**Background**

Plants that ship palletised sacks move them between a production hall and an outdoor store, around the clock. Night drivers are hard to find. They need a counterbalance forklift that drives itself on known routes, and that a person can climb onto and drive at any time.

**Goals**

- Carry 2,000 kg at a 500 mm load centre, and raise the forks' top face to at least 2.7 m.
- Pass 2.6 m doors while carrying; width at most 1,350 mm.
- Outer turning radius at most 2.1 m.
- At least 13 km/h with a driver and 1.5 m/s without; 5% ramps, laden.
- Driverless, stop for people on every side without tipping or shedding the load.
- Work five hours on a charge; recharge within two hours.

**Constraints**

- Attachments are shared with other trucks: fork carriage to ISO 2328 class 2A, 407 mm high, 16 mm thick at its lips, lower edge 76 mm above the forks' underside.
- Pallets are 1,200 × 1,100 mm, with two entries 300 mm wide and 93 mm high, 500 mm between centres. A full one weighs about 650 kg; two are often stacked.
- ISO 3691-1 and 3691-4; overhead guard to ISO 6055.
- 0 to 40 °C, rain between buildings, concrete floors.
- Own mass at most 4,000 kg, for the customers' floors.
- 200 trucks a year, at a works cost of at most €60,000 each.
- The maker is a mid-sized truck builder with machining, welding, sheet-metal, sawing, bending and paint shops. It buys from foundries, forges, moulders, press shops, gear cutters, printers, extruders and electronics assemblers. Its foundry pours iron walls up to 60 mm.

# The design

### What the load asks of the truck

The fork face lies 350 mm ahead of the front axle, so the rated load tips with 2,000 × 0.85 = 1,700 kg m. I want about 600 kg left on the rear wheels. A 1,200 mm deep pallet centres at 600 mm or more, where the same moment allows 1,790 kg; two stacked pallets weigh 1,300 kg.

The mass budget is 3,280 kg. The pieces add up to about 3,530 kg, so I size with that: 5,530 kg laden, or 54 kN.

### Turning in 2.1 m, passing 2.6 m doors

| Choice | Taken | Rejected, and why |
|---|---|---|
| Rear end | Close steered pair on one spindle, ±90°: turns about the middle of the front axle, outer radius 1,900 mm | Steered axle, 900 mm track, 75° inner lock: about 2,290 mm |
| Driven wheels | Both front wheels | Rear drive: 600 kg at friction 0.5 gives 2.9 kN; a 5% ramp with 2% rolling drag needs 3.8 kN |
| Front motors | One per wheel | One motor and a differential: at full lock the mean wheel speed is zero, so it cannot drive the turn |
| Mast | Two stages, doubled by chains: about 2,350 mm high with the forks at 0.55 m | One stage: rails over 3 m |
| Counterweight | Two iron tubs filled with steel blocks | Solid iron: far over the foundry's 60 mm wall |

The mass limit calls for ballast far back: about 935 kg, some 1.5 m behind the axle.

### Two drives around the mast pivots

The mast pivots 48 mm ahead of the axle. A 170 mm motor in line with the wheel would run into those pins. A spur pair, 19 to 66 teeth of module 2.5, moves it 106 mm back; an 8:1 planetary reducer follows, 27.8:1 in all.

- 24 N m rated gives about 600 N m per wheel, or 5.25 kN of push: 9.7% of the weight, 7.7% after rolling drag.
- At 1,040°/s on a 228.5 mm radius the truck runs 4.1 m/s.
- Two 35 N m spring brakes give 35 × 27.8 × 2 / 0.2285 = 8.5 kN, or 0.16 g laden, three times the pull of a 5% ramp. With 46 N m each they would give 0.21 g, and alone come close to lifting the rear wheels.

The wheel's middle plane passes through the outer of two taper bearings, so the shaft sees little bending from weight. Cornering governs it. With a 50 mm seat under that bearing, fatigue safety in a laden bend would be only about 1.3, and a broken shaft drops a wheel. The seat is therefore 55 mm: 1.3 × 1.1³ gives about 1.7, an estimate to be tested. The outer bearing, a 32011X, has the same 90 mm outside as the inner 30210, so the hub grows no larger. Further in the bending falls off, and the shaft tapers to 50 mm.

### Steering at standstill

Each free-rolling rear tyre is 114 mm wide and scrubs over about a quarter of that. With some 18 kN on the pair unladen, 0.7 × 18 kN × 29 mm is about 370 N m. The servo's 3.2 N m, through 70:1 at 90% and 4:1 at 95%, gives 760 N m.

### Lifting and holding the load

The rams push the inner mast and the chains double its 1,480 mm stroke. They need 2 × 2,235 kg × 9.81 plus the inner mast's 2 kN: 46 kN. Two 50 mm bores do that at 117 bar; the system has 160. At 47 l/min the load rises at 0.4 m/s.

The rails are 127 × 57 mm channels with 19 mm walls. With the mast upright, each takes half of 13.2 kN m on a section modulus of 118,500 mm³: 56 MPa. Raised and 3° forward, the 21 kN m below gives at most 89 MPa, about a quarter of S355's yield; fatigue at the rails' welds has still to be worked out.

Two 70/36 tilt cylinders pull 45 kN each on a lever of at least 389 mm, 35 kN m in all. Laden, raised and 3° forward, the mast needs about 21 kN m.

The forks are bought, 122 × 40 mm. At three times their share the heel bears 29.4 kN × 520 / 32,530 = 470 MPa, against a yield of 900.

### Stopping without tipping

In the travel pose the rear wheels should lift at about 0.24 g, an estimate to be tested. A protective stop is therefore a watched motor ramp of 0.1 g: from 2 m/s it takes 2.0 m plus reaction. The brakes close at rest, or if the ramp is missed. Out of that pose the truck creeps at 0.3 m/s, or at 0.1 m/s tilted forward.

Scanners at both rear corners, turned 45°, watch flanks and tail. They stand within the outline of the bumper's rubber edge, because outriggers would add width. A third on the frame looks ahead under the load, through a window in the mast. Lidars guide the truck; satellite antennas help outdoors. Stop buttons sit on both rear posts and the dash.

The bumper is a bent tube. Its tail folds when its middle and both corners yield right through: 8 × 355 × 5,140 mm³ / 1,140 mm gives 12.8 kN, over twice the drives' rated push. A lasting bend begins earlier, at about 8 kN.

### Materials and processes at 200 a year

| Pieces | Material | Process, and what it asks |
|---|---|---|
| Main plates of frame, mast and carriage | S355 | Plasma or flame cut, welded; flat outlines, few bends |
| Skirts, fenders, roof, control box sides | S235 | Laser cut; fenders rolled |
| Guard posts; bumper | S235; S355 | Rectangular tube, bent on wide radii |
| Mast rails | S355 | Sawn rolled channel |
| Counterweights | Grey iron | Sand cast round one core each; draft, walls under 60 mm |
| Ballast blocks | S235 | Flame cut from 152 mm plate |
| Gear cases, hubs, housings | Ductile iron | Sand cast, machined at seats |
| Gears | 16MnCr5 | Hobbed, case hardened, bores ground |
| Wheel shafts, rear axle | 42CrMo4 | Turned, seats ground |
| Hood sides | DC01 | Drawn in one stroke, trimmed |
| Controller panel | Aluminium 6061-T6 | Plasma cut, tapped, bare |
| Dash; column cover | ABS; PA12 | Vacuum formed; laser sintered |

Cost decides the dash. An injection tool at an assumed €80,000, spread over 1,000 trucks, adds €80 each; a forming tool adds a few euros. The column cover needs no tool at all.

Motors, reducers, bearings, cylinders, tyres, battery, inverters, seat and sensors are bought.

### Leads and hoses past moving parts

Power runs from battery through fuse and contactor to three inverters on the panel behind it. The drive motors' leads pass left of the battery and under the floor. Split rubber bushes grip the leads and hoses that pass through the front cross member. Hoses to the mast cross near its pivot. The pallet camera's lead runs in its own groove of a chain sheave. Leads to the seat cross at the hood's hinge line, so they only twist.

### Building it, and getting back in

1. Weld and paint the frame.
2. Bolt in the drive units, built on the bench, then the steering unit from below.
3. Bolt the block packs into both tubs; set the lower tub, then the upper. Lower the steering motor through its top.
4. Fit panel, pump and valves; then the mast with its pins and tilt cylinders.
5. Fit floor, guard, dash, control box and bumper.
6. Last come battery, hood, seat, floor hatch and box door.

The hood tips 45° with the seat for daily access, and comes off to change the battery. The hatch opens onto oil filler, filter and valves.

### Check against the brief

- **2,000 kg at 500 mm:** lift and tilt forces suffice; stability to be tested on a tilting platform.
- **Fork height 2.7 m:** met, 3,010 mm.
- **2.6 m doors:** met, about 2,350 mm in the highest travel pose; the roof lidar is at 2,142 mm.
- **Width 1,350 mm:** met, 1,220 mm over bumper and side lamp.
- **Turning radius 2.1 m:** met, 1,900 mm.
- **Speeds:** met by gearing, 14.9 km/h; driverless limit 2 m/s.
- **5% ramp:** met, 7.7% at rated torque.
- **Stopping for people:** missed for a load that sits too far out, which the truck cannot see yet; otherwise to be tested, with scanner fields and load.
- **Five hours' work:** to be tested; 80 V × 271 Ah = 21.7 kWh allows 4.3 kW on average.
- **Two-hour charge:** to be tested; 271 Ah at 200 A takes 1.4 h before any taper.
- **Own mass 4,000 kg:** met, even at 3,530 kg, which is 8% over my budget.
- **Carriage and pallets:** met; class 2A plate 407 mm high, 15.9 mm thick, 76 mm above the forks' underside; forks 122 × 40 mm at 500 mm centres enter openings of 300 × 93 mm.
- **Standards, rain and temperature:** to be tested, the guard with ISO 6055's falling loads, the truck in rain and at 0 and 40 °C; the safety functions' reliability must be worked out for ISO 3691-4.
- **€60,000:** not costed; bought units, material and shop hours must be added up before release. Plate without dies, the formed dash and bought drive units serve it.

Weak spots, all still open:

- Brakes of 35 N m make an emergency stop longer: 1.3 m from 2 m/s, where 46 N m would take 1.0 m. From a driver's 4.1 m/s it is about 5.5 m, to be checked against ISO 3691-1. Parking laden on the usual 15% test slope isn't assured: 8.5 kN against a pull of 8.0 kN leaves 6%. The brakes' guaranteed least torque must be settled, and stronger ones chosen if it falls short; then the slope must be tried.
- At peak torque the drives push 11.2 kN, enough to bend the bumper. The inverters must keep the push in reverse under 8 kN, or the tube must be deeper.
- Lift pressure weighs the load but does not show how far out it sits, so a guard against a load too far out is missed. Force-measuring pins at the tilt cylinders' frame ends must read its moment, as oil pressure misleads at either end of their stroke, and stop lifting and forward tilt before the truck tips. The limits for each height and angle have to be worked out, and so have the pins' range and a way and plugs for their leads: all 18 plugs of the front distribution box are taken.

The model that follows still has plain tilt pins. We will not release the truck until they are changed, and until pins, wheel shafts and brakes are tested.

design.py (build123d, millimetres) builds the pieces and their assembly, and ends with product, the parts list, where each made piece names the folder of its shop programs. Its other words: bodies: what moves as one, the first standing still; joins: how the copies of a body hold; joints: a tree, each at 0 in the pose drawn; stops: copies that meet at the end of a range; loops: pins that close a linkage; couples: gears, screws, belts and cables; rolls: how it runs on the floor; cables: drawn only; order: each copy with the way it comes from, and how far; show: about six seconds of the product at work; along: threaded on before the wire is fixed; carries: the load of its use; yearly: how many are made in a year; spec: the ratings, loads, sizes and flows of such a product; drives: what moves each axis; tools: tool points with their payload. Part 1 of 7:

FILE: design.py
"""Autonomous three-wheel counterbalance forklift, 2 t. Origin on the floor under the front axle; x toward the counterweight, y to the truck's right."""
import functools
import math

from build123d import *


# ---- stock and threads
T2, T3, T5, T6, T8, T10, T13, T16, T19, T25, T32, T38, T51, T76, T152 = 1.9, 3.04, 4.76, 6.35, 7.94, 9.53, 12.7, 15.88, 19.05, 25.4, 31.75, 38.1, 50.8, 76.2, 152.4
PITCH = {3: 0.5, 4: 0.7, 5: 0.8, 6: 1, 8: 1.25, 10: 1.5, 12: 1.75, 14: 2, 16: 2, 20: 2.5, 24: 3}
CLEAR = {3: 3.4, 4: 4.5, 5: 5.5, 6: 6.6, 8: 9, 10: 11, 12: 13.5, 14: 15.5, 16: 17.5}
RUN_OUT = 3  # pitches of drilled hole under a blind thread
FINE = 1.5  # pitch of the bearing nuts and the oil plugs
K5, N7 = 0.006, 0.015  # a bearing's seat stands this far over its radius on a shaft, and under it in a housing
G6 = 0.008  # and this far under it on an axle that stands still, where the cones must slide
LEAD_IN = 1  # chamfer at the mouth of a seat
EDGE_BREAK = 0.3  # on the cut edges of plates that a hand meets
TOOLING_D, TOOLING_X, TOOLING_Y = 6.6, (520, 1180), 350  # two holes hold a wide plate while its edges are broken; each lies over the member that it is welded to

# ---- main axes
TYRE_R, TYRE_W, TRACK = 228.5, 188, 932  # 200/50-10
REAR_R, REAR_W, REAR_TRACK = 190, 114, 178  # 15x4.5-8
WHEELBASE = 1490
PIVOT = (-48, TYRE_R)  # mast pivot
TILT, TILT_BACK, TILT_FORWARD = 3, 6, 7
MAST_STROKE, RAISED = 1480, 245  # inner mast; the forks go twice as far
HEEL = 10  # the chains are set to hold the lowered forks this far off the floor
STEER = 90
PAYLOAD, LOAD_CENTRE = 2000, 500  # kg, and how far ahead of the fork face

# ---- frame
SIDE_Y, BELLY_Z, STEP_Z, FLOOR_Z = 552, 115, 490, 645
INNER_Y, DECK_Z = SIDE_Y - T10, BELLY_Z + T25  # inside of the skirts, top of the belly plate
AXLE_PLATE_Y, JAW_X, JAW_Z, JAW_R = 330, -70, 85, 105
BAY_X, FRAME_END = 620, 1352  # front bulkhead, back of the frame
BULKHEAD_X = FRAME_END - T51
HOOD_GAP = 4  # all round the shut hood
HOOD_X, BELT_ANGLE = BAY_X - HOOD_GAP - T2, 12.5  # the belt line climbs from the foot of the hood
FENDER_NOSE, FENDER_TOP, FENDER_BACK, FENDER_R, LIP_Y = -160, 528, 308, 290, 556
MAST_ROOM = 12  # the fenders are cut back this far beside the mast's rails
ARCH = [(-150, 0), (282, 0), (282, 486, 262), (-150, 486)]
CHEEK_Y, CHEEK_END = 513, 335
CHEEK = [(-4, STEP_Z), (42, 705, 8), (CHEEK_END - 20, 690, 75), (CHEEK_END, STEP_Z)]
VENT_X, VENT_Z, VENT_PITCH, VENT_W, VENT_LEAN, VENT_COUNT, VENT_FIRST, VENT_GROWTH = 735, 306, 56, 10, 54, 6, 56, 29
PORT, PORT_SIZE, PORT_SCREWS = (1078, 414), (196, 156), [(-86, 0), (86, 0)]  # charging door
CROSS_X, CROSS_Z, TIE_Z, TIE = 16, 345, 95, (-60, 40)
LUG_Y, LUG_GAP, LUG_R, PIVOT_D, PIVOT_BUSH = 190, 42, 38, 35, (39, 30)
LUG_BORE, INNER_LUG_Y = PIVOT_D + 0.2, LUG_Y - (LUG_GAP + T19) / 2  # the lugs are bored singly and welded on one mandrel; the play takes up what welding draws
TANK_X, TANK_Z, FILLER, FILTER, TANK_DRAIN = 330, 380, (425, 220), (425, 20), (470, 0)  # 41 litres
TANK_PORT, TANK_PORT_D, ELBOW = (450, 190), 42, (60, 98)  # the suction elbow's outlet lies so far behind and outside its port
HOSE_HOLES, LIFT_HOSE_WAY, SENSOR_WAY, THIRD_WAY = [(-60, 470), (60, 470)], (0, -6), (0, 18), (16, 10)  # in the cross member, and where hose and leads pass each
TILT_HOSE_WAY, FEED_WAY, EDGE_WAY = (178, 516), (575, 438), (1272, 178)  # hose holes in the axle plates, the safety edge's lead in the left skirt
PIN_WAY_D, HORN_AT = 64, (0, 580)  # the rear tilt pins go in through the axle plates; the horn is on the cross member
LANE = (-268, 580)  # the harness runs forward here, left of the battery
PHASE_LANES, PHASE_PITCH, SIGNAL_LANE, SIGNAL_HEIGHTS, TRUNK_WAY = (-21, -7), 14, 6, (-18, -10, -2, 6, 14), (-14, 30)  # off the lane's middle
BAY_WINDOWS, BAY_GROMMET, TILT_HOSES = [(-425, 215), (-408, 432)], (90, 80), (8, -8)  # the pump's hoses pass the front bulkhead; the tilt hoses lie side by side
WHEEL_WINDOW, SEAT_Z, BULKHEAD_TOP, BULKHEAD_NECK = (220, 420), 620, 810, 400
LEDGE_X, LEDGE_Y = 1420, (290, 480)  # carries the counterweight
FLOOR_SCREWS, HATCH_SCREWS = ([(x, s * (AXLE_PLATE_Y - T25 / 2)) for x in row for s in (-1, 1)] for row in ((200, 350), (400, 590)))
FLOOR_TOP, MAT, HATCH_X, FLOOR_WAY = FLOOR_Z + T6, 6, 372, (225, 105)  # the hatch lies over filler, filter and valves
PEDALS, PEDAL_SCREWS = [(290, 40), (290, 170)], [(60, -22), (60, 22)]

# ---- counterweight
TAIL_X, TAIL_R, TAIL_CORNER = 1686, 1000, 55
WEIGHT_LEVELS = [(DECK_Z, 62), (250, 18), (560, 0), (760, 5)]  # height, and how far the tail is drawn in there
WEIGHT_PARTING, UPPER_IN, TOP_Z, TOP_EDGE = 560, 12, 980, 28
WELL = [(0, 100), (266, 100), (258, 235), (228, 325), (178, 398), (0, 398)]  # swept by the rear wheels
# The foundry pours no wall over 60, so each counterweight is an open tub round one stout core, and is filled with steel blocks
WEIGHT_WALL, WEIGHT_FRONT, WEIGHT_ROOF, WEIGHT_BOSS, WELL_RIM = 44, 40, 24, (70, 4), 330
BLOCK_Y, BLOCK_IN, FOOT_BLOCK_Y, FOOT_BLOCK_IN, BLOCK_PLAY = (216, 495), 71, 305, 94, 6  # how far the blocks' backs lie inside the tail; room between block and casting
# On each side the blocks are welded in a jig into a pack of three for the lower tub and one of two for the upper
LOWER_PACK, PACK_GAP, LIFTING_EYE = 3, 5, (1470, 345)  # an M16 eye bolt lifts a block, a pack or a filled tub here
BLOCK_X, BLOCK_Z = FRAME_END + WEIGHT_FRONT + WEIGHT_BOSS[1], [DECK_Z + WEIGHT_WALL + (k + 0.5) * T152 + PACK_GAP * (k >= LOWER_PACK) for k in range(5)]
TOW_X, TOW_SLOT, TOW_Z, TOW_D, TOW_FOOT, TOW_SEAT, TOW_TOP = 1650, (200, 85), 520, 24, 444, 585, 595
TOW_ROD, TOW_HANDLE, TOW_WELL = 9.525, (10, 90, 755), (1659, 55, 1635, 940)  # rolled thread, reach and height; room for the hand: x under the sill, half width, x over the lintel, top
GRILLES = [[(-100, 775), (100, 775), (100, 885), (-100, 885)], [(135, 770), (320, 770), (372, 890), (135, 890)]]
GRILLE_DEPTH, CAVITY = 38, (1570, 220)
CREASE_X, CREASE_Y, CREASE_Z, CREASE = 1430, 410, 480, (16, 6)  # round the rear corners: where it begins and ends; height and depth
WEIGHT_BOLT_Y = 330
WEIGHT_BOLTS = [(s * WEIGHT_BOLT_Y, z) for z in BLOCK_Z for s in (-1, 1)]
PACK_BOLTS, FRAME_BOLTS = WEIGHT_BOLTS[2:4] + WEIGHT_BOLTS[8:], WEIGHT_BOLTS[:2] + WEIGHT_BOLTS[4:8]  # one holds each pack in its tub; the others draw both against the bulkhead
WEIGHT_HOLE, WEIGHT_WASHER, HEAD_WAY = 36, (25, 60, 8), 76  # the lower packs' own bolts have their heads in the bulkhead
WEIGHT_DOWEL, DOWEL_SUNK, DOWEL_HOLE = (16, 60), 30, (18, 36)  # they place each tub within 1
FRAME_DOWELS, RIM_DOWELS = [(s * 460, 280) for s in (-1, 1)], [(1420, s * 525) for s in (-1, 1)]  # in the bulkhead, and in the lower tub's rim
LID = [(FRAME_END + 3, -440, 10), (1520, -440, 40), (1626, -130, 300), (1626, 130, 300), (1520, 440, 40), (FRAME_END + 3, 440, 10)]
LID_SCREWS = [(1372, -420), (1372, 420), (1598, -70), (1598, 70)]

# ---- hood, seat, dash
HOOD_Y, HOOD_EDGE, HOOD_SEAM = 550, 28, 515
HOOD_TUBE_WALL = 3.175
HOOD_END = FRAME_END - 5
HOOD_LINE = [(HOOD_X, STEP_Z + HOOD_GAP), (HOOD_X, 905, 55), (950, TOP_Z, 1500), (HOOD_END, TOP_Z)]
RECESS, RECESS_DEPTH = [(1030, 690, 22), (1268, 738, 22), (1268, 855, 22), (1125, 855, 30)], 5
POST_NOTCH_X = 1256  # lets the hood swing past the rear posts
HINGE, HOOD_OPEN, HINGE_PLAY, HOOD_ARM, ARM_TAIL, HOOD_TUBE_X = (1290, 962), 45, 4, 40, 50, 1150
HINGE_SHIM = (10.1, 16, HINGE_PLAY - 0.5)  # shims chosen at fitting centre the hood between its hinge plates
HINGE_SCREW, STRUT_SCREW = (10, 16, 8, 13, 16, 7), (8, 16, 6, 11, 13, 5.5)  # ISO 7379: shoulder, thread and head, each across and long
# Hood and seat weigh 285 N m shut and 185 open; two gas struts give 250 and 235, so 50 N lifts it and it stays up
STRUT_FOOT, STRUT_HEAD, STRUT_LENGTH, STRUT_STROKE, STRUT_TUBE, STRUT_ROD, STRUT_EYE = (1178, 828), (835, 880), 485, 200, (18, 242), 8, (16, 10, 20)
LATCH_AT, LATCH_LEVER = (-40, 740), (24, 110)  # the lever's width, and its reach above the spindle
# Seen from the forks, from the spindle. The hook passes under the striker and on past dead centre, so a pull on the hood turns it against its end stop
STRIKER_AT, HOOK_PLAY, HOOK_W, HOOK_DEPTH, STRIKER_BOLT = (8, -32), 3.5, 14, (-14.5, -9.5), (10, 12, 8, 8, 16, 3)
LATCH_MID, LATCH_BASE, LATCH_SLOT = (10, -22), (76, 96), (46, 70)
LATCH_SCREWS = [(LATCH_MID[0] + s * 30, LATCH_MID[1] + t * 40) for s in (-1, 1) for t in (-1, 1)]
STRIKER = (LATCH_AT[0] - STRIKER_AT[0], LATCH_AT[1] + STRIKER_AT[1])
STRIKER_SCREWS, STRIKER_HOLE, STRIKER_WASHER = [(STRIKER[0] + s * 20, 620) for s in (-1, 1)], 15, (8.4, 23, 4)  # the striker is set to the shut hood, 3.5 each way
SEAT_Y, SEAT_PLATE, SEAT_SCREWS = -50, (690, 1190, 290), [(x, s * 268) for x in (740, 930) for s in (-1, 1)]
SEAT_HALF, BELT_AT, BUCKLE_LEAN, BUCKLE = 255, (1160, 80), 45, (100, 170)  # the lap belt's anchorages in the seat's frame; the buckle's head along its stalk
ARM_Y, ARM_Z, ARM_SCREWS = 235, 1228, (850, 1060)
ARM_WAY, SEAT_BASE = (1235, ARM_Y + 60), TOP_Z + T8
ARM_STAY, ARM_SLOTS = (800, 1110), [((955, 1170), (120, 30)), ((975, 1120), (70, 24))]
COWL_X, COWL_LINE = 170, [(75, 662), (170, 800, 8), (170, 1075)]
DASH_Z, DASH_BASE, DASH_FACE, DASH_DEPTH, DASH_WALL, DASH_RIM = (938, 1008), (860, 225), (810, 60), 170, 2.5, 20
DASH_CHEEK, DASH_WAY = [(103, 690), (190, 690, 10), (356, 1032, 20), (COWL_X + T5, 1066), (COWL_X + T5, 794)], (215, 105)
DASH_SCREWS = [(s * y, 815) for y in (130, 390) for s in (-1, 1)] + [(s * 390, 1061) for s in (-1, 1)]
COLUMN_Y, COLUMN_X, COLUMN_LEAN, COLUMN_LENGTH, COLUMN_SCREWS = -100, 265, 30, 372, [(0, -46), (0, 46)]
COLUMN_COVER = [(52, 98, 112, 0), (110, 106, 116, 3), (200, 124, 132, 8), (262, 128, 136, 8), (280, 108, 124, 4)]  # along the column: depth, width, shift
COVER_SCREWS, DISPLAY = [(0, -46), (0, 46)], (260, 220)
DISPLAY_SCREWS, DISPLAY_WAY = [(0, -95), (0, 95)], 20
DASH_STOP_Y, DASH_STOP_WAY = 52, 20  # the driver's emergency switch-off, between column and display

# ---- overhead guard
POST_Y, POST, POST_WALL = 480, (63.5, 44.45), T5
POST_IN, POST_OUT = POST_Y - POST[1] / 2, POST_Y + POST[1] / 2
RAKE, FOOT, ROOF_Z, ROOF_R, ROOF_END = 15, (62, 567), 2022, 220, 1262
REAR_POST_X, REAR_LEAN, REAR_KNEE, REAR_POST_R = 1314, 14, 1500, 1400
POST_CAP = 14  # a solid wedge between the post's square end and the roof rail, in place of a mitre
ROOF_TUBE, ROOF_TUBES = (50.8, 38.1), (690, ROOF_END - 25.4)
ROOF_PLATE, ROOF_SLOTS, ROOF_SLOT = (465, ROOF_END), (6, 140), (330, 100)
ROOF_BOW, VISOR_H = (310, 0, 600), 65  # the roof's front edge bows forward between the posts, with a band under it
FOOT_SIZE, FOOT_SCREWS = (76, 92), [(-21, -44), (21, -44)]
OUTRIGGER_W = 100  # carries a front post from the axle plate
LAMP_TAB_Z, LAMP_X, HEAD_LAMP_Y, TURN_LAMP_Y = 1730, 275, 482, 522
HANDLE_AT, HANDLE_SIZE, HANDLE_D = 873, (350, 88), 15.875  # along the post
MIRROR_AT, BEACON_X, SIDE_LAMP_X, TAIL_LAMP_Y, STOP_Z, STOP_SCREWS = 1283, 740, 1195, 415, 1110, (-43, 43)
THROUGH_POST, THROUGH_TUBE = 55, 61  # studs that pass both walls and end in a lock nut
RAIL_COVER = (918, ROOF_END, 1974, 2050)

# ---- control box and sensors
BOX_X, BOX_Y, BOX_Z = (1273, 1525), 345, (1545, 1865)
BOX_MID = sum(BOX_Z) / 2
GROMMET, SMALL_GROMMET = (40, 32), (24, 18)  # hole and bore
GLAND_AT, GLAND_D, GLAND_PCD, GLAND_LEADS = (1410, 1620), 50, 30, (12, 8, 6, 6, 5, 5, 5)  # a sealed entry in each side of the box, with a hole for each lead
GASKET, TIE_HEIGHT = (4, 14), 1315  # the door's gasket as squeezed, and its width; the cable ties on the rear posts
DOOR_LIP, DOOR_SCREWS = 28, [(BOX_X[1] - 10, BOX_MID + s * 110) for s in (-1, 1)]
DOOR_STUD, DOOR_STUD_D = (BOX_X[1] - 13, BOX_Z[1] - 20), 8  # the door hangs on two studs by slanted slots
BRACKET_Y, SPACER_D, BRACKET_SCREWS = 476, 19.05, [(1371, 1822), (1446, 1822), (1394, 1703)]
BRACKET_BACK = [(1428, 1665, 10), (1475, 1835, 10), (1521, 1835), (1521, BOX_Z[1])]
TOWER, TOWER_TOP, ANTENNA = 152.4, 2045, (1369, 315)
TOWER_X = BOX_X[0] + 10 + TOWER / 2
LIDAR_X, LIDAR_SCREWS, CAMERA_Z, REAR_LIDAR_Z = 1385, [(0, -40), (0, 40)], 2022, 1935
CAMERA_SCREWS, DOME_SCREWS = [(-45, 0), (45, 0)], [(-34, 0), (34, 0)]
RADIO_AT, RADIO = (20, 1705), (230, 150, 12)
PLATE_X, PLATE_SIZE = BOX_X[0] + 28, (620, 270)  # mounting plate
BOX_UNITS = {"Computer": ((-180, 1705), (200, 190, 85)), "Safety controller": ((15, 1768), (110, 100, 115)), "Network switch": ((15, 1635), (110, 90, 70))}
BOARD_AT, BOARD, BOARD_HOLES, STANDOFF = (195, 1705), (170, 100), [(s * 79, t * 44) for s in (-1, 1) for t in (-1, 1)], 10
TERMINALS = {"supply": (-62, -41), "contactor": (-16, -41), "safety": (18, -41), "valves": (52, -41), "control": (-40, 41), "lamps": (25, 41)}  # on the board
BUMPER_Y, BUMPER_X, BUMPER_R, BUMPER_TUBE, EDGE = 570, (300, 1800), 100, (25.4, 50.8), (22, 36)
BUMPER_WALL, BUMPER_TOP = T5, BELLY_Z + BUMPER_TUBE[1]
BUMPER_TABS, TAB_SCREW_Y = (450, 885, 1320), 512
SCANNER, SCANNER_TURN, SCANNER_TOP = (1738, 532), 45, 262  # each looks out over its corner: its blind quarter is the truck, and it sees along the flank and across the tail
SCANNER_SCREWS, SCANNER_LEAD = [(s * 25, t * 25) for s in (-1, 1) for t in (-1, 1)], 28
# The front scanner stands on the frame's tie bar: its plane stays level, 157 above the floor, and it sees 50 degrees each way through the mast, under the load
FRONT_SCANNER_X, SCANNER_PAD, PAD_X, MAST_WINDOW = -24, (88, 160), -8, (240, 283)
PAD_TOP, PAD_SCREWS = TIE_Z + T19 + T16, [(PAD_X, s * 62) for s in (-1, 1)]

# ---- electrics and hydraulics
BATTERY_AT, BATTERY, BATTERY_SCREWS = (880, 115), (420, 720, 560), [(s * 230, t * 300) for s in (-1, 1) for t in (-1, 1)]
PUMP_AT, PUMP_H, PUMP_FEET, PUMP_SCREWS = (850, -412), 122, [(x, s * 108) for x in (55, 265) for s in (-1, 1)], (-53, 53)
VALVE_AT, VALVE_SCREWS = (-170, 460), [(-85, 0), (85, 0)]
PANEL, PANEL_Z, PANEL_SCREWS = 590, (470, 945), [(s * 278, z) for z in (490, 790) for s in (-1, 1)]
PANEL_X = BULKHEAD_X - T13
INVERTER, INVERTER_Z, UNIT_Z, PANEL_WAY = (150, 200, 72), 825, 590, (88, 692)
STEER_LEADS = [(11, 0, 10), (-1, 0, 6), (-11, 0, 5)]  # motor, encoder and second channel, off the middle of the panel's way
POWER_STUDS, STUD_ROW, STUD_COVER, STUD_COVER_SCREWS = (-50, -25, 0, 25, 50), -70, 20, [(s * 38, -46) for s in (-1, 1)]  # B+, U, V, W, B-
PANEL_UNITS = {"Inverter": ([(y, INVERTER_Z) for y in (-175, 0, 175)], INVERTER), "Steering driver": ([(190, UNIT_Z)], (110, 140, 55)), "Converter": ([(55, UNIT_Z)], (110, 140, 60)),
               "Precharge unit": ([(-32, UNIT_Z)], (50, 100, 45)), "Contactor": ([(-100, UNIT_Z)], (70, 100, 75)), "Fuse box": ([(-175, UNIT_Z)], (60, 110, 45)), "Main fuse": ([(-245, UNIT_Z)], (50, 110, 45))}
NODE, FRONT_NODE, REAR_NODE = (130, 90, 55), (190, 458), (-440, 470)  # distribution boxes on the two bulkheads
EAR = 9  # a unit's screws stand this far beyond its body
GAUGE_PORT, GAUGE_THREAD = (-100, 20, 30), (14, 12)  # the lift line's port in the valve block's end
# Split rubber bushes grip each lead and hose where it passes a cut plate: the opening's width, height and corner, the plate, and the ways as (u, v, diameter)
BUSHES = {
    "Lane bush": ((64, 90, 25), T13, [*[(u, k * PHASE_PITCH, 12) for u in PHASE_LANES for k in (-1, 0, 1)], *[(SIGNAL_LANE, v, 6) for v in SIGNAL_HEIGHTS], (*TRUNK_WAY, 12)]),
    "Mast lead bush": ((60, 60, 30), T19, [(*LIFT_HOSE_WAY, 17), (*SENSOR_WAY, 6), (*THIRD_WAY, 6)]),
    "Tilt hose bush": ((36, 36, 18), T25, [(u, 0, 10) for u in TILT_HOSES]),
    "Feed hose bush": ((36, 36, 18), T25, [(0, 0, 21)]),
    "Panel bush": ((44, 18, 8), T13, STEER_LEADS),
}

# ---- front drive, along the axle from the truck's middle
DRIVE_MODULE, DRIVE_TEETH, PLANET_RATIO = 2.5, (19, 66), 8
MOTOR_X = DRIVE_MODULE * sum(DRIVE_TEETH) / 2
CASE_RIM, CASE_FLOOR, CASE_FACE, CASE_R, CASE_BORE_R, CASE_PILOT, CASE_DRAFT = 284, 328, 350, 104, 88, 100, 1.5
CASE_FLANGE = [(JAW_X, -143, 15), (258, -143, 100), (258, 143, 100), (JAW_X, 143, 15)]
CASE_BOLTS = [(x, s * 124) for x in (-45, 55, 155) for s in (-1, 1)] + [(236, 0)]
COVER_BOLTS = [(x + side * 96 * math.cos(math.radians(a)), 96 * math.sin(math.radians(a))) for x, side in ((0, -1), (MOTOR_X, 1)) for a in (-85, -30, 30, 85)]
DOWELS, OIL_PLUGS = [(MOTOR_X / 2, s * 96) for s in (-1, 1)], [(MOTOR_X, s * 75) for s in (-1, 1)]
DOWEL, DOWEL_PROUD = (6, 40), 28  # they pick up the cover before the teeth meet and the bearing enters
SCREW_RELIEF, SUN_BEARING = (30, 4), (52, 15)  # in the case's floor, over the pinion's screw; 6205
COVER_FACE, MOTOR_END, MOTOR_D, MOTOR_PILOT, MOTOR_PCD, MOTOR_SHAFT = CASE_RIM - T19, 82, 170, 70, 130, 20
BRAKE_END, BRAKE_PCD, ENCODER_PCD = 27, 132, 70
GEAR_FROM, GEAR_TO, SUN_SHAFT = 294, 319, 25
SPLINE_BORE, SPLINE_D, SPLINE_W = 26, 30, 6  # ISO 14, 6 x 26 x 30
RING_END, RING_D, RING_PCD, RING_SCREWS, HUB_PILOT, CARRIER_END = 398, 176, 156, 6, 124, 403
# Involute spline, basic rack ISO 53, hardened: at the peak of 1280 N m its flanks bear 70 MPa, and the neck where the hob runs out 130
WHEEL_SPLINE, SPLINE_PLAY, SPLINE_Z, NECK_R, NECK_END, NECK_FILLET = (1, 40), 0.04, (380, 397), 18.4, 410, 2.5
SPLINE_TIP = WHEEL_SPLINE[0] * (WHEEL_SPLINE[1] / 2 + 1)
INNER_CONE, OUTER_CONE, WHEEL_FACE, WHEEL_PCD, WHEEL_BOLTS, DISC = 420, 478, 514, 150, 5, 10
TAPERS = {"30210": (50, 90, 21.75, 20, 17, 1.5, 540), "30214": (70, 125, 26.25, 24, 21, 2, 1260), "30207": (35, 72, 18.25, 17, 15, 1.5, 320), "32011X": (55, 90, 23, 23, 17.5, 1.5, 550)}  # bore, outside, width, cone, cup, corner, grams
TAPER_ROLLERS = {"30210": (9.4, 20, 15.996, 14.12, -127.99, 143.474), "30214": (13, 19, 15.642, 13.818, -184.673, 204.113), "30207": (8.7, 17, 13.856, 11.931, -117.359, 129.395), "32011X": (8.2, 23, 15.11, 13.588, -139.167, 154.296)}  # size, count, track, lean, apex, reach
SEAT_FILLET = 1.4  # at a cone's shoulder, under its 1.5 corner
FLANGE_BACK, FLANGE_FILLET = 496, 4  # the fillet behind the wheel flange ends outside the seal
HUB_HOUSING = [(HUB_PILOT / 2, RING_END, 0.5), (RING_D / 2, RING_END, 1), (RING_D / 2, 428, 1), (66, 444), (62, 492, 1), (45 - N7, 492, 1), (45 - N7, OUTER_CONE - 23), (41, OUTER_CONE - 23),
               (41, INNER_CONE + 21.75), (45 - N7, INNER_CONE + 21.75), (45 - N7, 405, 1), (HUB_PILOT / 2, 405)]
WHEEL_SHAFT = [(0, SPLINE_Z[0]), (SPLINE_TIP, SPLINE_Z[0], 1), (SPLINE_TIP, SPLINE_Z[1]), (NECK_R, SPLINE_Z[1], -NECK_FILLET), (NECK_R, NECK_END, -NECK_FILLET), (22.5, NECK_END, 1),
               (22.5, 418), (21.3, 418), (21.3, 421), (25 + K5, 421, 1), (25 + K5, 443), (27.5 + K5, 453), (27.5 + K5, OUTER_CONE, -SEAT_FILLET), (32.5, OUTER_CONE, 1), (32.5, FLANGE_BACK, -FLANGE_FILLET), (90, FLANGE_BACK, 1),
               (90, WHEEL_FACE, 1), (49.9, WHEEL_FACE), (49.9, 526, 1), (0, 526)]

# ---- steering, heights above the floor
STEER_MODULE, STEER_TEETH = 3, (21, 84)
STEER_DISTANCE, STEER_BEARING = STEER_MODULE * sum(STEER_TEETH) / 2, 120
STEER_MOTOR = (STEER_DISTANCE * math.cos(math.radians(STEER_BEARING)), STEER_DISTANCE * math.sin(math.radians(STEER_BEARING)))
# The 1 kW servo gives 3.2 N m at 3000 rpm; through its own planet stages (90%) that is 200 N m, and through the spur gears (95%) 760 at the spindle
SERVO_RATIO, SERVO_CARRIER, SERVO_SUN, SERVO_SHAFT, SERVO_ROTOR, SERVO_GAP = 70, 540, 10, 19, 42, 0.5
SERVO_JOURNALS, SERVO_ROOM, SERVO_STACK = (590, 765), (650, 740), (665, 725)
CARRIER_TOP, GEAR_Z, GEAR_W, GEAR_PCD, GEAR_PILOT = 392, 408, 32, 120, 85
GEAR_SCREWS = 6
STEER_DECK, DECK_END, DECK_Y, HOUSING_D, HOUSING_PCD, HOUSING_TOP, NOSE_D, MOTOR_FLANGE = 474, 1596, 194, 150, 180, 600, 84, 74
LOWER_CONE, UPPER_CONE, SPINDLE_TOP, CAP_PCD = 470, 578, 594, 112
MAGNET, MAGNET_HOLDER, AIR_GAP = (6, 3), 10, 2  # a brass holder keeps the magnet 7 clear of the steel
SPINDLE = [(0, CARRIER_TOP), (75, CARRIER_TOP, 1), (75, GEAR_Z, 1), (GEAR_PILOT / 2 - 0.02, GEAR_Z), (GEAR_PILOT / 2 - 0.02, 440, 1), (40, 440, -1.4), (40, LOWER_CONE, 1), (35 + K5, LOWER_CONE, -1.6), (35 + K5, 496), (33, 502),
           (33, 520), (27, 552), (25 + K5, 554), (25 + K5, 577, 1), (21.3, 577), (21.3, 580), (22.5, 580), (22.5, SPINDLE_TOP, 1.2), (0, SPINDLE_TOP)]
STEER_HOUSING = [(62.5 - N7, 456, 1), (104, 456, 1), (104, STEER_DECK, 1), (HOUSING_D / 2 - 0.05, STEER_DECK), (HOUSING_D / 2 - 0.05, 508), (66, 524), (66, HOUSING_TOP, 1), (45 - N7, HOUSING_TOP, 1),
                 (45 - N7, UPPER_CONE - 21.75), (40, UPPER_CONE - 21.75), (40, 530), (56, 504), (56, LOWER_CONE + 26.25), (62.5 - N7, LOWER_CONE + 26.25)]
AXLE_D, AXLE_COLLAR, SEAL_LAND, HUB_IN, HUB_OUT, REAR_FACE, REAR_PCD, REAR_DISC = 50, (58, 31), 45, 45, 110, 106, 122, 8
AXLE_PRESS = 0.06  # t6 in the carrier's H7, up to the collar
AXLE_HALF = [(SEAL_LAND / 2, HUB_IN, 1), (17.5 - G6, HUB_IN, -SEAT_FILLET), (17.5 - G6, 109, 1), (13.8, 109), (13.8, 112), (15, 112), (15, 123, 1.2), (0, 123)]
AXLE_SEAT = [(SEAL_LAND / 2, -T51 / 2), (AXLE_D / 2 + AXLE_PRESS / 2, -T51 / 2, 1), (AXLE_D / 2 + AXLE_PRESS / 2, T51 / 2), (AXLE_COLLAR[0] / 2, T51 / 2), (AXLE_COLLAR[0] / 2, AXLE_COLLAR[1], 1), (SEAL_LAND / 2, AXLE_COLLAR[1])]
REAR_AXLE = [(r, -z, *c) for r, z, *c in AXLE_HALF[::-1]] + AXLE_SEAT + AXLE_HALF
# The nut clamps both cones through a spacer, which is faced at fitting to leave 0.05 of end play
HUB_SPACER, SPACER_Z = (35.3, 44), (HUB_IN + TAPERS["30207"][3], HUB_OUT - TAPERS["30207"][3])
SPACER_SECTION = [(HUB_SPACER[0] / 2, SPACER_Z[0], 0.5), (HUB_SPACER[1] / 2, SPACER_Z[0], 0.5), (HUB_SPACER[1] / 2, SPACER_Z[1], 0.5), (HUB_SPACER[0] / 2, SPACER_Z[1], 0.5)]
REAR_HUB = [(36 - N7, 31, 1), (46, 31, 1), (48, 92), (74, 92, 1), (74, REAR_FACE, 1), (44.9, REAR_FACE), (44.9, 130, 1), (36 - N7, 130, 1), (36 - N7, HUB_OUT - 18.25), (31, HUB_OUT - 18.25), (31, HUB_IN + 18.25), (36 - N7, HUB_IN + 18.25)]

# ---- mast and carriage, upright and lowered
RAIL, RAIL_WALL, RAIL_LENGTH, RAIL_X, RAIL_Y, RAIL_Z, RAIL_GAP = (127, 57.15), 19.05, 1917, -241, AXLE_PLATE_Y, 113, 5
RAIL_BACK, RAIL_MID = RAIL_X + RAIL[0], RAIL_X + RAIL[0] / 2
INNER_RAIL_Y, INNER_RAIL_Z = RAIL_Y - RAIL[1] - RAIL_GAP, 123
INNER_TIP, HEAD_Z = INNER_RAIL_Y - RAIL[1], INNER_RAIL_Z + RAIL_LENGTH
MAST_ROLLERS, CARRIAGE_ROLLERS = (162, 532), (152, 472)  # as far apart as the stroke allows: 23 and 22 kN each at rated load
OVERTRAVEL = 25  # left at full stroke; then the roller plates stop on the head plate, with the rollers still 9 clear
HEAD_BACK, HEAD_HALF, HEAD_RIB_Z = -24, 293, (1975, HEAD_Z + T32 + 10)  # the head plate covers the rails' whole ends, and has a rib behind
ROLLER_D, ROLLER_SPAN, ROLLER_TREAD = 88.4, (10, 40), (6, 41)
STUB_D, STUB_HOLE, SHEAVE_HOLE, SHEAVE_LUG_R = 35, 24, 45, 50  # the bearings' seat, and the holes that hold the stubs
INNER_TIES, SHELF_Z, WEB_X = (150, 1100), 340, RAIL_BACK + RAIL_GAP
RAM, RAM_D, RAM_BORE, RAM_ROD = (-64, 262), 60, 50, 36
RAM_FOOT, RAM_TOP, PISTON = SHELF_Z + T25, 1975, (410, 45)
RAM_SPIGOT, RAM_PIN, RAM_PORT, RAM_COLLAR = 20, (8, 22), (18, 22), 68  # a pin beside the spigot turns the port inboard; the port's thread and height
COLLAR_BORE = RAM_D - 1.5  # the rubber collar is stretched over the barrel
COLLAR_MOUTH = 38  # its seat is open to the front, where the flame would leave too thin a web
BAND_Z, BAND_H, BAND_BACK = 1565, 76, 0
ANCHOR_SEAT = BAND_Z + 63  # top of the plate that the chains hang from
ANCHOR_OUT, ANCHOR_THREAD, ANCHOR_HEAD = 35, 110, 44  # each anchor can take up 22 of chain
TOP_TIE, TOP_TIE_BACK = [(-226, 2025, 8), (-226, 1795, 35), (-130, 1790, 40), (45, 1918), (120, 1918), (120, 1996), (45, 1996)], 92
TOP_TIE_HOLES = [((-172, 1978), 34), ((-55, 1972), 24)]
WIRE_AT, WIRE_ARM_Y = (-190, -366), (-386, -352)  # the draw wire runs up to an arm on the backrest
CAMERA_WAY = 84  # the pallet camera's lead, in its own groove of the right sheave
CHAIN_Y, CHAIN_D, SHEAVE_R, SHEAVE_Z, SHEAVE_W = 110, 16, 53, 1974, 54  # the head plate lies 10 over the sheaves' rims and keeps a slack chain on
SHEAVE_X, SHEAVE_FACE = RAM[0] - SHEAVE_R, CHAIN_Y + 23
TILT_PIN, TILT_ANCHOR, TILT_PIN_D, TILT_KEEP = (-160, 680), (CHEEK_END - T19 - 60, 560), 25, 21
TILT_D, TILT_BORE = 80, 70
CLEVIS, CLEVIS_SLOT = (60, 36, 84), (36, 34)  # behind and before the pin, width; slot depth behind the pin, width
TILT_Y = AXLE_PLATE_Y + CLEVIS[2] / 2
ENCODER_Z, ENCODER_SCREWS = 852, (-118, 118)
INCLINOMETER, INCLINOMETER_Z = (50, 42, 34), 940
FORK_FACE, FORK_W, FORK_T, FORK_LENGTH, FORK_Y = -350, 122, 40, 1070, 250
CARRIAGE_X, CARRIAGE_Z, CARRIAGE_H, CARRIAGE_W, LIP_H = FORK_FACE + FORK_T, 76, 407, 1000, 13  # ISO 2328 class 2A
CARRIAGE_TOP = CARRIAGE_Z + CARRIAGE_H
BAR, NOTCH = (25.4, 76.2), (20, 8, 50)  # notch width, depth, pitch
BAR_WELD = 6  # fillet along both edges of each bar; the outer one leaves the lip free for the fork hooks
BAR_X, BAR_Z = CARRIAGE_X + T16 + BAR[0] / 2, (CARRIAGE_Z + LIP_H + BAR_WELD + BAR[1] / 2, CARRIAGE_TOP - LIP_H - BAR_WELD - BAR[1] / 2)
CHEEK_PLATE_Y, ANCHOR_Z, HOOK_T = INNER_TIP - RAIL_GAP, 250, 22
PALLET_CAMERA_X = SHEAVE_X - SHEAVE_R - 25  # looks through the carriage plate's window
BACKREST, BACKREST_X, BACKREST_Z, BACKREST_BOLTS, SLATS, SLAT = (76.2, 9.525), -297, (95, 1085), (-20, 20), (6, 150), (38.1, 6.35)
BACKREST_MID = 570
PALLET, PALLET_DECK, PALLET_X, LAYER, LAYER_X, LAYERS = (1200, 1100, 150), 35, -972, (1260, 1050, 120), -992, 5

# Grade 12.9 in the drives and the steering, 8.8 elsewhere; each is set with medium threadlocker
FASTENERS = {
    "Case bolt": ("ISO4017", 16, 40), "Ring screw": ("ISO4762", 10, 85), "Cover screw": ("ISO4762", 6, 30), "Motor screw": ("ISO4762", 8, 35), "Brake screw": ("ISO4762", 6, 65),
    "Encoder screw": ("ISO4762", 4, 12), "Pinion screw": ("ISO7380", 8, 20), "Wheel bolt": ("ISO4017", 14, 25), "Rear wheel bolt": ("ISO4017", 12, 20), "Gear screw": ("ISO4762", 10, 45),
    "Housing screw": ("ISO4762", 12, 45), "Steering motor screw": ("ISO4762", 8, 25), "Cap screw": ("ISO4762", 5, 16), "Weight bolt": ("ISO4017", 24, 140), "Lid screw": ("ISO7380", 8, 16),
    "Keeper screw": ("ISO4762", 8, 20), "Sheave screw": ("ISO7380", 8, 16), "Rod bolt": ("ISO4017", 16, 55), "Backrest bolt": ("ISO4017", 12, 30), "Mast sensor screw": ("ISO4762", 6, 16),
    "Foot bolt": ("ISO4762", 12, 30), "Floor screw": ("ISO7380", 8, 16), "Pedal screw": ("ISO4762", 6, 10), "Latch screw": ("ISO7380", 5, 8), "Seat screw": ("ISO4762", 8, 12),
    "Armrest screw": ("ISO4762", 8, 20), "Dash screw": ("ISO7380", 5, 8), "Column screw": ("ISO4762", 8, 20), "Shroud screw": ("ISO7380", 5, 12), "Battery bolt": ("ISO4017", 12, 30),
    "Pump motor bolt": ("ISO4017", 12, 30), "Pump screw": ("ISO4762", 10, 30), "Valve screw": ("ISO4762", 10, 90), "Panel screw": ("ISO4762", 8, 25), "Unit screw": ("ISO4762", 6, 16),
    "Port screw": ("ISO7380", 6, 12), "Bumper screw": ("ISO7380", 10, 25), "Scanner screw": ("ISO7380", 5, 12), "Bracket screw": ("ISO7380", 8, 20), "Door screw": ("ISO7380", 5, 8),
    "Box screw": ("ISO4762", 5, 10), "Board screw": ("ISO7045", 3, 6), "Stop screw": ("ISO4762", 5, 10), "Tower screw": ("ISO4762", 5, 10), "Radio screw": ("ISO4762", 5, 14),
    "Dash stop screw": ("ISO4762", 5, 16), "Block bolt": ("ISO4017", 24, 90), "Display screw": ("ISO4762", 5, 16), "Pad screw": ("ISO4762", 8, 30), "Striker screw": ("ISO4762", 8, 25),
    "Belt bolt": ("ISO4017", 10, 20), "Terminal cover screw": ("ISO4762", 5, 30),
}
HEADS = {"ISO4017": {10: (16, 6.4), 12: (18, 7.5), 14: (21, 8.8), 16: (24, 10), 24: (36, 15)}, "ISO4762": {4: (7, 4), 5: (8.5, 5), 6: (10, 6), 8: (13, 8), 10: (16, 10), 12: (18, 12)},
         "ISO7380": {5: (9.5, 2.75), 6: (10.5, 3.3), 8: (14, 4.4), 10: (17.5, 5.5)}, "ISO7045": {3: (5.6, 2.4)}}

SIDE, FRONT = Plane.XZ, Plane.YZ
UP = (Align.CENTER, Align.CENTER, Align.MIN)
CUT = Mode.SUBTRACT


# ---- drawing aids

def sin(a):
    return math.sin(math.radians(a))


def cos(a):
    return math.cos(math.radians(a))


def tan(a):
    return math.tan(math.radians(a))


def belt(x):
    """Height of the belt line."""
    return STEP_Z + (x - HOOD_X) * tan(BELT_ANGLE)


def ring(pcd, count, start=0):
    return [(pcd / 2 * cos(start + 360 * k / count), pcd / 2 * sin(start + 360 * k / count)) for k in range(count)]


def around(centre, offsets):
    return [(centre[0] + u, centre[1] + v) for u, v in offsets]


def unit_screws(centre, size):
    """The two screws in the ears of a boxed unit."""
    return around(centre, [(0, -size[1] / 2 - EAR), (0, size[1] / 2 + EAR)])


def mirrored(half):
    """An outline from its half at positive u."""
    return [*half, *[(-u, v, *r) for u, v, *r in half[::-1]]]


def path(corners, closed=False):
    """Lines through corners (u, v), with an arc at each (u, v, radius)."""
    points, turns, edges = [Vector(*c[:2]) for c in corners], [], []
    for i, (p, corner) in enumerate(zip(points, corners)):
        if len(corner) < 3:
            turns.append((p, p))
            continue
        a, b = (points[i - 1] - p).normalized(), (points[(i + 1) % len(points)] - p).normalized()
        half, r = math.acos(a.dot(b)) / 2, corner[2]
        turns.append((p + a * (r / math.tan(half)), p + (a + b).normalized() * (r / math.sin(half) - r), p + b * (r / math.tan(half))))
    for i, turn in enumerate(turns):
        edges += [Edge.make_three_point_arc(*turn)] if len(turn) == 3 else []
        onward = turns[(i + 1) % len(turns)][0]
        if (closed or i < len(turns) - 1) and (onward - turn[-1]).length > 1e-6:
            edges.append(Edge.make_line(turn[-1], onward))
    return Wire(edges)


def outline(corners):
    face = Face(path(corners, True))
    return face if face.normal_at().Z > 0 else -face


def beside(corners, t):
    """The line that runs t to the right of an open line, its arcs concentric."""
    points, out = [Vector(*c[:2]) for c in corners], []
    normals = [Vector(d.Y, -d.X) for d in ((b - a).normalized() for a, b in zip(points, points[1:]))]
    for p, corner, a, b in zip(points, corners, normals[:1] + normals, normals + normals[-1:]):
        q = p + (a + b) * (t / (1 + a.dot(b)))
        out.append((q.X, q.Y, *[r + math.copysign(1, a.cross(b).Z) * t for r in corner[2:]]))
    return out


def strip(corners, t):
    """Section of a bent sheet that lies to the right of the line."""
    return outline([*corners, *beside(corners, t)[::-1]])


def chamfered(profile):
    """A turned profile (r, z), with each (r, z, chamfer) broken; (r, z, -radius) stays as a rounded corner."""
    out = []
    for i, (r, z, *c) in enumerate(profile):
        towards = [(Vector(*profile[k % len(profile)][:2]) - Vector(r, z)).normalized() for k in (i - 1, i + 1)]
        out += [(r, z)] if not c else [(r, z, -c[0])] if c[0] < 0 else [(r + d.X * c[0], z + d.Y * c[0]) for d in towards]
    return out


def turn(profile):
    """Revolves a profile about z into the part being built."""
    revolve(SIDE * outline(chamfered(profile)), Axis.Z)


def pierce(d, points):
    """Round holes in the sketch being drawn."""
    with Locations(*points):
        Circle(d / 2, mode=CUT)


def tap(d, depth, places):
    """Blind tapped holes, each into the -z of its place."""
    core, end = round(d - PITCH[d] + 0.01, 1) / 2, depth + RUN_OUT * PITCH[d]
    cutter = Solid.revolve(SIDE * outline([(0, 0), (d / 2, 0), (d / 2, -depth), (core, -depth), (core, -end), (0, -end - 0.6 * core)]), 360, Axis.Z)
    with Locations(*places):
        add(cutter, mode=CUT)


def lead_in(d, *places):
    """Chamfers the mouths of bores, each of which runs into the -z of its place."""
    with Locations(*places):
        add(Solid.make_cone(d / 2 - 1, d / 2 + LEAD_IN, LEAD_IN + 1, Plane.XY.offset(-LEAD_IN - 1)), mode=CUT)


def facing(point, direction):
    """A place whose z points along direction."""
    return Plane(point, z_dir=direction).location


def both_faces(at, thickness):
    """The two mouths of a bore (x, z) through a plate that lies about y = 0."""
    return [facing((at[0], s * thickness / 2, at[1]), (0, s, 0)) for s in (-1, 1)]


def on(plane, points):
    return [plane.location * Pos(*p) for p in points]


def forward(x, points):
    """Places on a wall across the truck, their z toward the forks and their y up."""
    return [Plane((x, y, z), x_dir=(0, -1, 0), z_dir=(-1, 0, 0)).location for y, z in points]


def rearward(x, points):
    return on(FRONT.offset(x), points)


def block(x, y, z, edge=0, mode=Mode.ADD):
    """A block between (from, to) on each axis, its edges rounded, into the part being built."""
    solid = Solid.make_box(x[1] - x[0], y[1] - y[0], z[1] - z[0], Plane((x[0], y[0], z[0])))
    add(solid.fillet(edge, solid.edges()) if edge else solid, mode=mode)


def drum(d, z, at=(0, 0), mode=Mode.ADD):
    """A cylinder along z between (from, to), into the part being built."""
    add(Solid.make_cylinder(d / 2, z[1] - z[0], Plane((*at, z[0]))), mode=mode)


def opening(bush, over=0):
    """The hole that a cable bush sits in, or a rim that stands so far over it."""
    wide, high, corner = BUSHES[bush][0]
    return Face(Wire.make_circle(corner + over)) if wide == 2 * corner else outline(mirrored([(wide / 2 + over, s * (high / 2 + over), corner + over) for s in (-1, 1)]))


def teeth(module, count, backlash=0.2, addendum=1):
    """A 20 degree involute gear's outline, one tooth on +x."""
    pitch = module * count / 2
    base, root, tip = pitch * cos(20), pitch - 1.25 * module, pitch + addendum * module
    involute = lambda r: math.tan(a := math.acos(min(1, base / r))) - a
    half = lambda r: (math.pi * module / 2 - backlash / 2) / (2 * pitch) + involute(pitch) - involute(r)
    low, edges = max(base, root), []
    radii = [low, low + 0.4 * (tip - low), tip]
    for k in range(count):
        spot = lambda r, side, turn=k: Vector(r * math.cos(a := 2 * math.pi * turn / count + side * half(r)), r * math.sin(a))
        edges += [Edge.make_line(spot(root, -1), spot(low, -1))] if low > root else []
        edges += [Edge.make_three_point_arc(*(spot(r, -1) for r in radii)), Edge.make_line(spot(tip, -1), spot(tip, 1)), Edge.make_three_point_arc(*(spot(r, 1) for r in radii[::-1]))]
        edges += [Edge.make_line(spot(low, 1), spot(root, 1))] if low > root else []
        edges.append(Edge.make_line(spot(root, 1), spot(root, -1, k + 1)))
    return Face(Wire(edges))


# ---- frame

FENDER_LINE = [(FENDER_NOSE, FENDER_TOP), (FENDER_BACK, FENDER_TOP, FENDER_R), (FENDER_BACK, BELLY_Z)]
UNDER_FENDER = [(FENDER_NOSE, 0), *FENDER_LINE[:2], (FENDER_BACK, 0)]


def make_axle_plate():
    with BuildPart() as plate:
        with BuildSketch(SIDE):
            add(outline([(JAW_X, JAW_Z, 10), (FENDER_BACK - 30, JAW_Z, 30), (FENDER_BACK - 4, DECK_Z), (BAY_X, DECK_Z), (BAY_X, FLOOR_Z), (CROSS_X - 6, FLOOR_Z), (JAW_X, FENDER_TOP, 10)]))
            add(outline([(JAW_X - 10, TYRE_R - JAW_R), (MOTOR_X + JAW_R, TYRE_R - JAW_R, JAW_R), (MOTOR_X + JAW_R, TYRE_R + JAW_R, JAW_R), (JAW_X - 10, TYRE_R + JAW_R)]), mode=CUT)
            pierce(16, around((0, TYRE_R), CASE_BOLTS))
            pierce(TANK_PORT_D, [TANK_PORT])
            add([Pos(*TILT_HOSE_WAY) * opening("Tilt hose bush"), Pos(*FEED_WAY) * opening("Feed hose bush")], mode=CUT)
            pierce(PIN_WAY_D, [TILT_ANCHOR])
        extrude(amount=T25 / 2, both=True)
        tap(8, 16, [(x, 0, FLOOR_Z) for x, y in FLOOR_SCREWS + HATCH_SCREWS if y > 0])
    return plate.part


def make_belly_plate():
    with BuildPart() as plate:
        with BuildSketch(Plane.XY.offset(BELLY_Z)):
            half = [(FENDER_BACK, INNER_Y), (FRAME_END, INNER_Y), (FRAME_END, LEDGE_Y[1], 10), (LEDGE_X, LEDGE_Y[1], 15), (LEDGE_X, LEDGE_Y[0], 15), (WHEELBASE - 270, 150, 60)]
            add(outline([*half, *[(x, -y, *r) for x, y, *r in half[::-1]]]))
            pierce(12, around(BATTERY_AT, BATTERY_SCREWS) + around(PUMP_AT, PUMP_FEET))
            pierce(16, [TANK_DRAIN])
            pierce(10, [(x, s * TAB_SCREW_Y) for x in BUMPER_TABS for s in (-1, 1)])
        extrude(amount=T25)
    return plate.part


def make_front_bulkhead():
    with BuildPart() as plate:
        with BuildSketch(FRONT.offset(BAY_X)):
            add(outline(mirrored([(INNER_Y, DECK_Z), (INNER_Y, STEP_Z), (HOOD_SEAM - 5, STEP_Z, 10), (HOOD_SEAM - 5, FLOOR_Z, 20)])))
            add(Pos(*LANE) * opening("Lane bush"), mode=CUT)
            pierce(BAY_GROMMET[0], BAY_WINDOWS)
            pierce(STRIKER_HOLE, STRIKER_SCREWS)
            pierce(10, around(VALVE_AT, VALVE_SCREWS))
            pierce(6, unit_screws(FRONT_NODE, NODE))
        extrude(amount=T13)
    return plate.part


def make_striker_plate():
    """Screwed behind the front bulkhead."""
    (y, z), low = STRIKER, STRIKER_SCREWS[0][1] - 16
    with BuildPart() as plate:
        with BuildSketch(FRONT.offset(BAY_X + T13)):
            add(Pos(y, 0) * outline(mirrored([(36, low, 8), (36, FLOOR_Z, 8), (16, z + 16, 8)])))
            pierce(8, [*STRIKER_SCREWS, STRIKER])
        extrude(amount=T8)
    return plate.part

def make_rear_bulkhead():
    wide, high = WHEEL_WINDOW
    with BuildPart() as plate:
        with BuildSketch(FRONT.offset(BULKHEAD_X)):
            add(outline(mirrored([(wide - 70, high, 60), (wide + 20, high - 130, 60), (wide + 20, DECK_Z), (INNER_Y, DECK_Z), (INNER_Y, SEAT_Z), (BULKHEAD_NECK, SEAT_Z, 10), (BULKHEAD_NECK, BULKHEAD_TOP, 20)])))
            with Locations((0, PANEL_WAY[1] + 20)):
                RectangleRounded(250, 90, 30, mode=CUT)  # steering cables
            pierce(WEIGHT_HOLE, FRAME_BOLTS)
            pierce(HEAD_WAY, PACK_BOLTS[:2])
        extrude(amount=T51)
        with Locations(*rearward(FRAME_END, FRAME_DOWELS)):
            Hole(WEIGHT_DOWEL[0] / 2, DOWEL_SUNK)
        tap(8, 16, forward(BULKHEAD_X, PANEL_SCREWS))
        tap(6, 14, forward(BULKHEAD_X, unit_screws(REAR_NODE, NODE)))
    return plate.part


def make_cross_member():
    with BuildPart() as plate:
        with BuildSketch(FRONT.offset(CROSS_X)):
            add(outline(mirrored([(AXLE_PLATE_Y - T25, CROSS_Z), (AXLE_PLATE_Y - T25, FLOOR_Z)])))
            add([Pos(*at) * opening("Mast lead bush") for at in HOSE_HOLES], mode=CUT)
            pierce(8, [HORN_AT])
        extrude(amount=T19)
    return plate.part


def make_tie_bar():
    with BuildPart() as bar:
        with BuildSketch(Plane.XY.offset(TIE_Z)):
            with Locations((sum(TIE) / 2, 0)):
                Rectangle(TIE[1] - TIE[0], 2 * (AXLE_PLATE_Y - T25))
            pierce(8, PAD_SCREWS)
        extrude(amount=T19)
    return bar.part


def make_scanner_pad():
    with BuildPart() as pad:
        with BuildSketch(Plane.XY.offset(PAD_TOP)):
            with Locations((PAD_X, 0)):
                RectangleRounded(*SCANNER_PAD, 8)
            pierce(CLEAR[8], PAD_SCREWS)
        extrude(amount=-T16)
    return pad.part


def make_pivot_lug():
    x, z = PIVOT
    with BuildPart() as lug:
        with BuildSketch(SIDE):
            add(outline([(TIE[0] + 8, TIE_Z + T19), (TIE[1] - 8, TIE_Z + T19), (TIE[1] - 8, z - 80), (x + 52, z, 100), (CROSS_X + T19, z + 85), (CROSS_X + T19, CROSS_Z), (0, CROSS_Z), (x - LUG_R, z + 25, 40), (x - LUG_R, z - 25, 40)]))
            pierce(LUG_BORE, [PIVOT])
        extrude(amount=T19 / 2, both=True)
        lead_in(LUG_BORE, *both_faces(PIVOT, T19))
        with Locations(facing((x - LUG_R, 0, z), (-1, 0, 0))):
            Hole(4, LUG_R)  # set screw
    return lug.part


def make_steering_deck():
    with BuildPart() as deck:
        with BuildSketch(Plane.XY.offset(STEER_DECK)):
            add(outline([(FRAME_END - WHEELBASE, -DECK_Y), (DECK_END - WHEELBASE, -DECK_Y, 25), (DECK_END - WHEELBASE, DECK_Y, 25), (FRAME_END - WHEELBASE, DECK_Y)]))
            pierce(HOUSING_D, [(0, 0)])
            pierce(NOSE_D, [STEER_MOTOR])
            pierce(CLEAR[12], ring(HOUSING_PCD, 6, 30))
            pierce(8, around(STEER_MOTOR, ring(MOTOR_FLANGE * math.sqrt(2), 4, 45)))
        extrude(amount=T32)
        lead_in(HOUSING_D, facing((0, 0, STEER_DECK), (0, 0, -1)))
        lead_in(NOSE_D, (*STEER_MOTOR, STEER_DECK + T32))
    return deck.part


def make_deck_gusset():
    """Lies beside the deck, with a fillet weld above it and one below; the steering motor's flange stays 11 clear."""
    low, deck = STEER_DECK - 12, STEER_DECK + T32
    with BuildPart() as gusset:
        with BuildSketch(SIDE):
            add(outline([(FRAME_END, low), (DECK_END - 30, low), (DECK_END - 30, deck + 25), (FRAME_END + 25, deck + 150), (FRAME_END, deck + 150)]))
        extrude(amount=T16 / 2, both=True)
    return gusset.part


def skirt():
    with BuildSketch() as sketch:
        add(outline([(100, BELLY_Z), (FRAME_END, BELLY_Z), (FRAME_END, belt(FRAME_END)), (100, belt(100))]))
        add(outline(UNDER_FENDER), mode=CUT)
        pierce(TOOLING_D, [(x, BELLY_Z + T25 / 2) for x in TOOLING_X])  # behind the bumper
    return sketch.sketch


def make_left_skirt():
    with BuildPart() as plate:
        with BuildSketch(SIDE):
            add(skirt())
            pierce(SMALL_GROMMET[0], [EDGE_WAY])
            for k in range(VENT_COUNT):
                length = VENT_FIRST + k * VENT_GROWTH
                with Locations((VENT_X + k * VENT_PITCH + length / 2 * cos(VENT_LEAN), VENT_Z + length / 2 * sin(VENT_LEAN))):
                    SlotCenterToCenter(length, VENT_W, rotation=VENT_LEAN, mode=CUT)
        extrude(amount=T10 / 2, both=True)
    return plate.part


def make_right_skirt():
    with BuildPart() as plate:
        with BuildSketch(SIDE):
            add(skirt())
            with Locations(PORT):
                RectangleRounded(PORT_SIZE[0] - 50, PORT_SIZE[1] - 40, 25, mode=CUT)
            pierce(6, around(PORT, PORT_SCREWS))
        extrude(amount=T10 / 2, both=True)
    return plate.part


def make_fender():
    """The left one; ahead of the axle plate its inner edge is cut back."""
    half = (LIP_Y - T6 - AXLE_PLATE_Y) / 2
    with BuildPart() as fender:
        with BuildSketch(SIDE):
            add(strip(FENDER_LINE, T6))
        extrude(amount=half, both=True)
        with BuildSketch(Plane.XY.offset(FENDER_TOP)), Locations((FENDER_NOSE, half)):
            RectangleRounded(2 * (JAW_X - FENDER_NOSE), 2 * MAST_ROOM, 6)
        extrude(amount=-T6, mode=CUT)
    return fender.part


def make_right_fender():
    with BuildPart() as fender:
        add(mirror(make_fender(), Plane.XZ, mode=Mode.PRIVATE))
    return fender.part


def make_fender_lip():
    with BuildPart() as lip:
        with BuildSketch(SIDE):
            add(outline([(FENDER_NOSE, FENDER_TOP - 12), *FENDER_LINE, (ARCH[1][0], BELLY_Z), ARCH[2], (*ARCH[3], 12)]))
        extrude(amount=T6 / 2, both=True)
    return lip.part


def make_step_riser():
    with BuildPart() as riser:
        with BuildSketch(SIDE):
            add(outline([(100, belt(100) - 30), (BAY_X, belt(BAY_X) - 45), (BAY_X, STEP_Z), (100, STEP_Z)]))
            add(outline(UNDER_FENDER), mode=CUT)
        extrude(amount=T6 / 2, both=True)
    return riser.part


def make_step_plate():
    nose = FENDER_BACK - FENDER_R + math.sqrt(FENDER_R ** 2 - (STEP_Z - T6 - FENDER_TOP + FENDER_R) ** 2)  # where it meets the fender
    with BuildPart() as step:
        with BuildSketch(Plane.XY.offset(STEP_Z)), Locations(((nose + BAY_X) / 2, 0)):
            Rectangle(BAY_X - nose, INNER_Y - T6 - AXLE_PLATE_Y)
        extrude(amount=-T6)
    return step.part
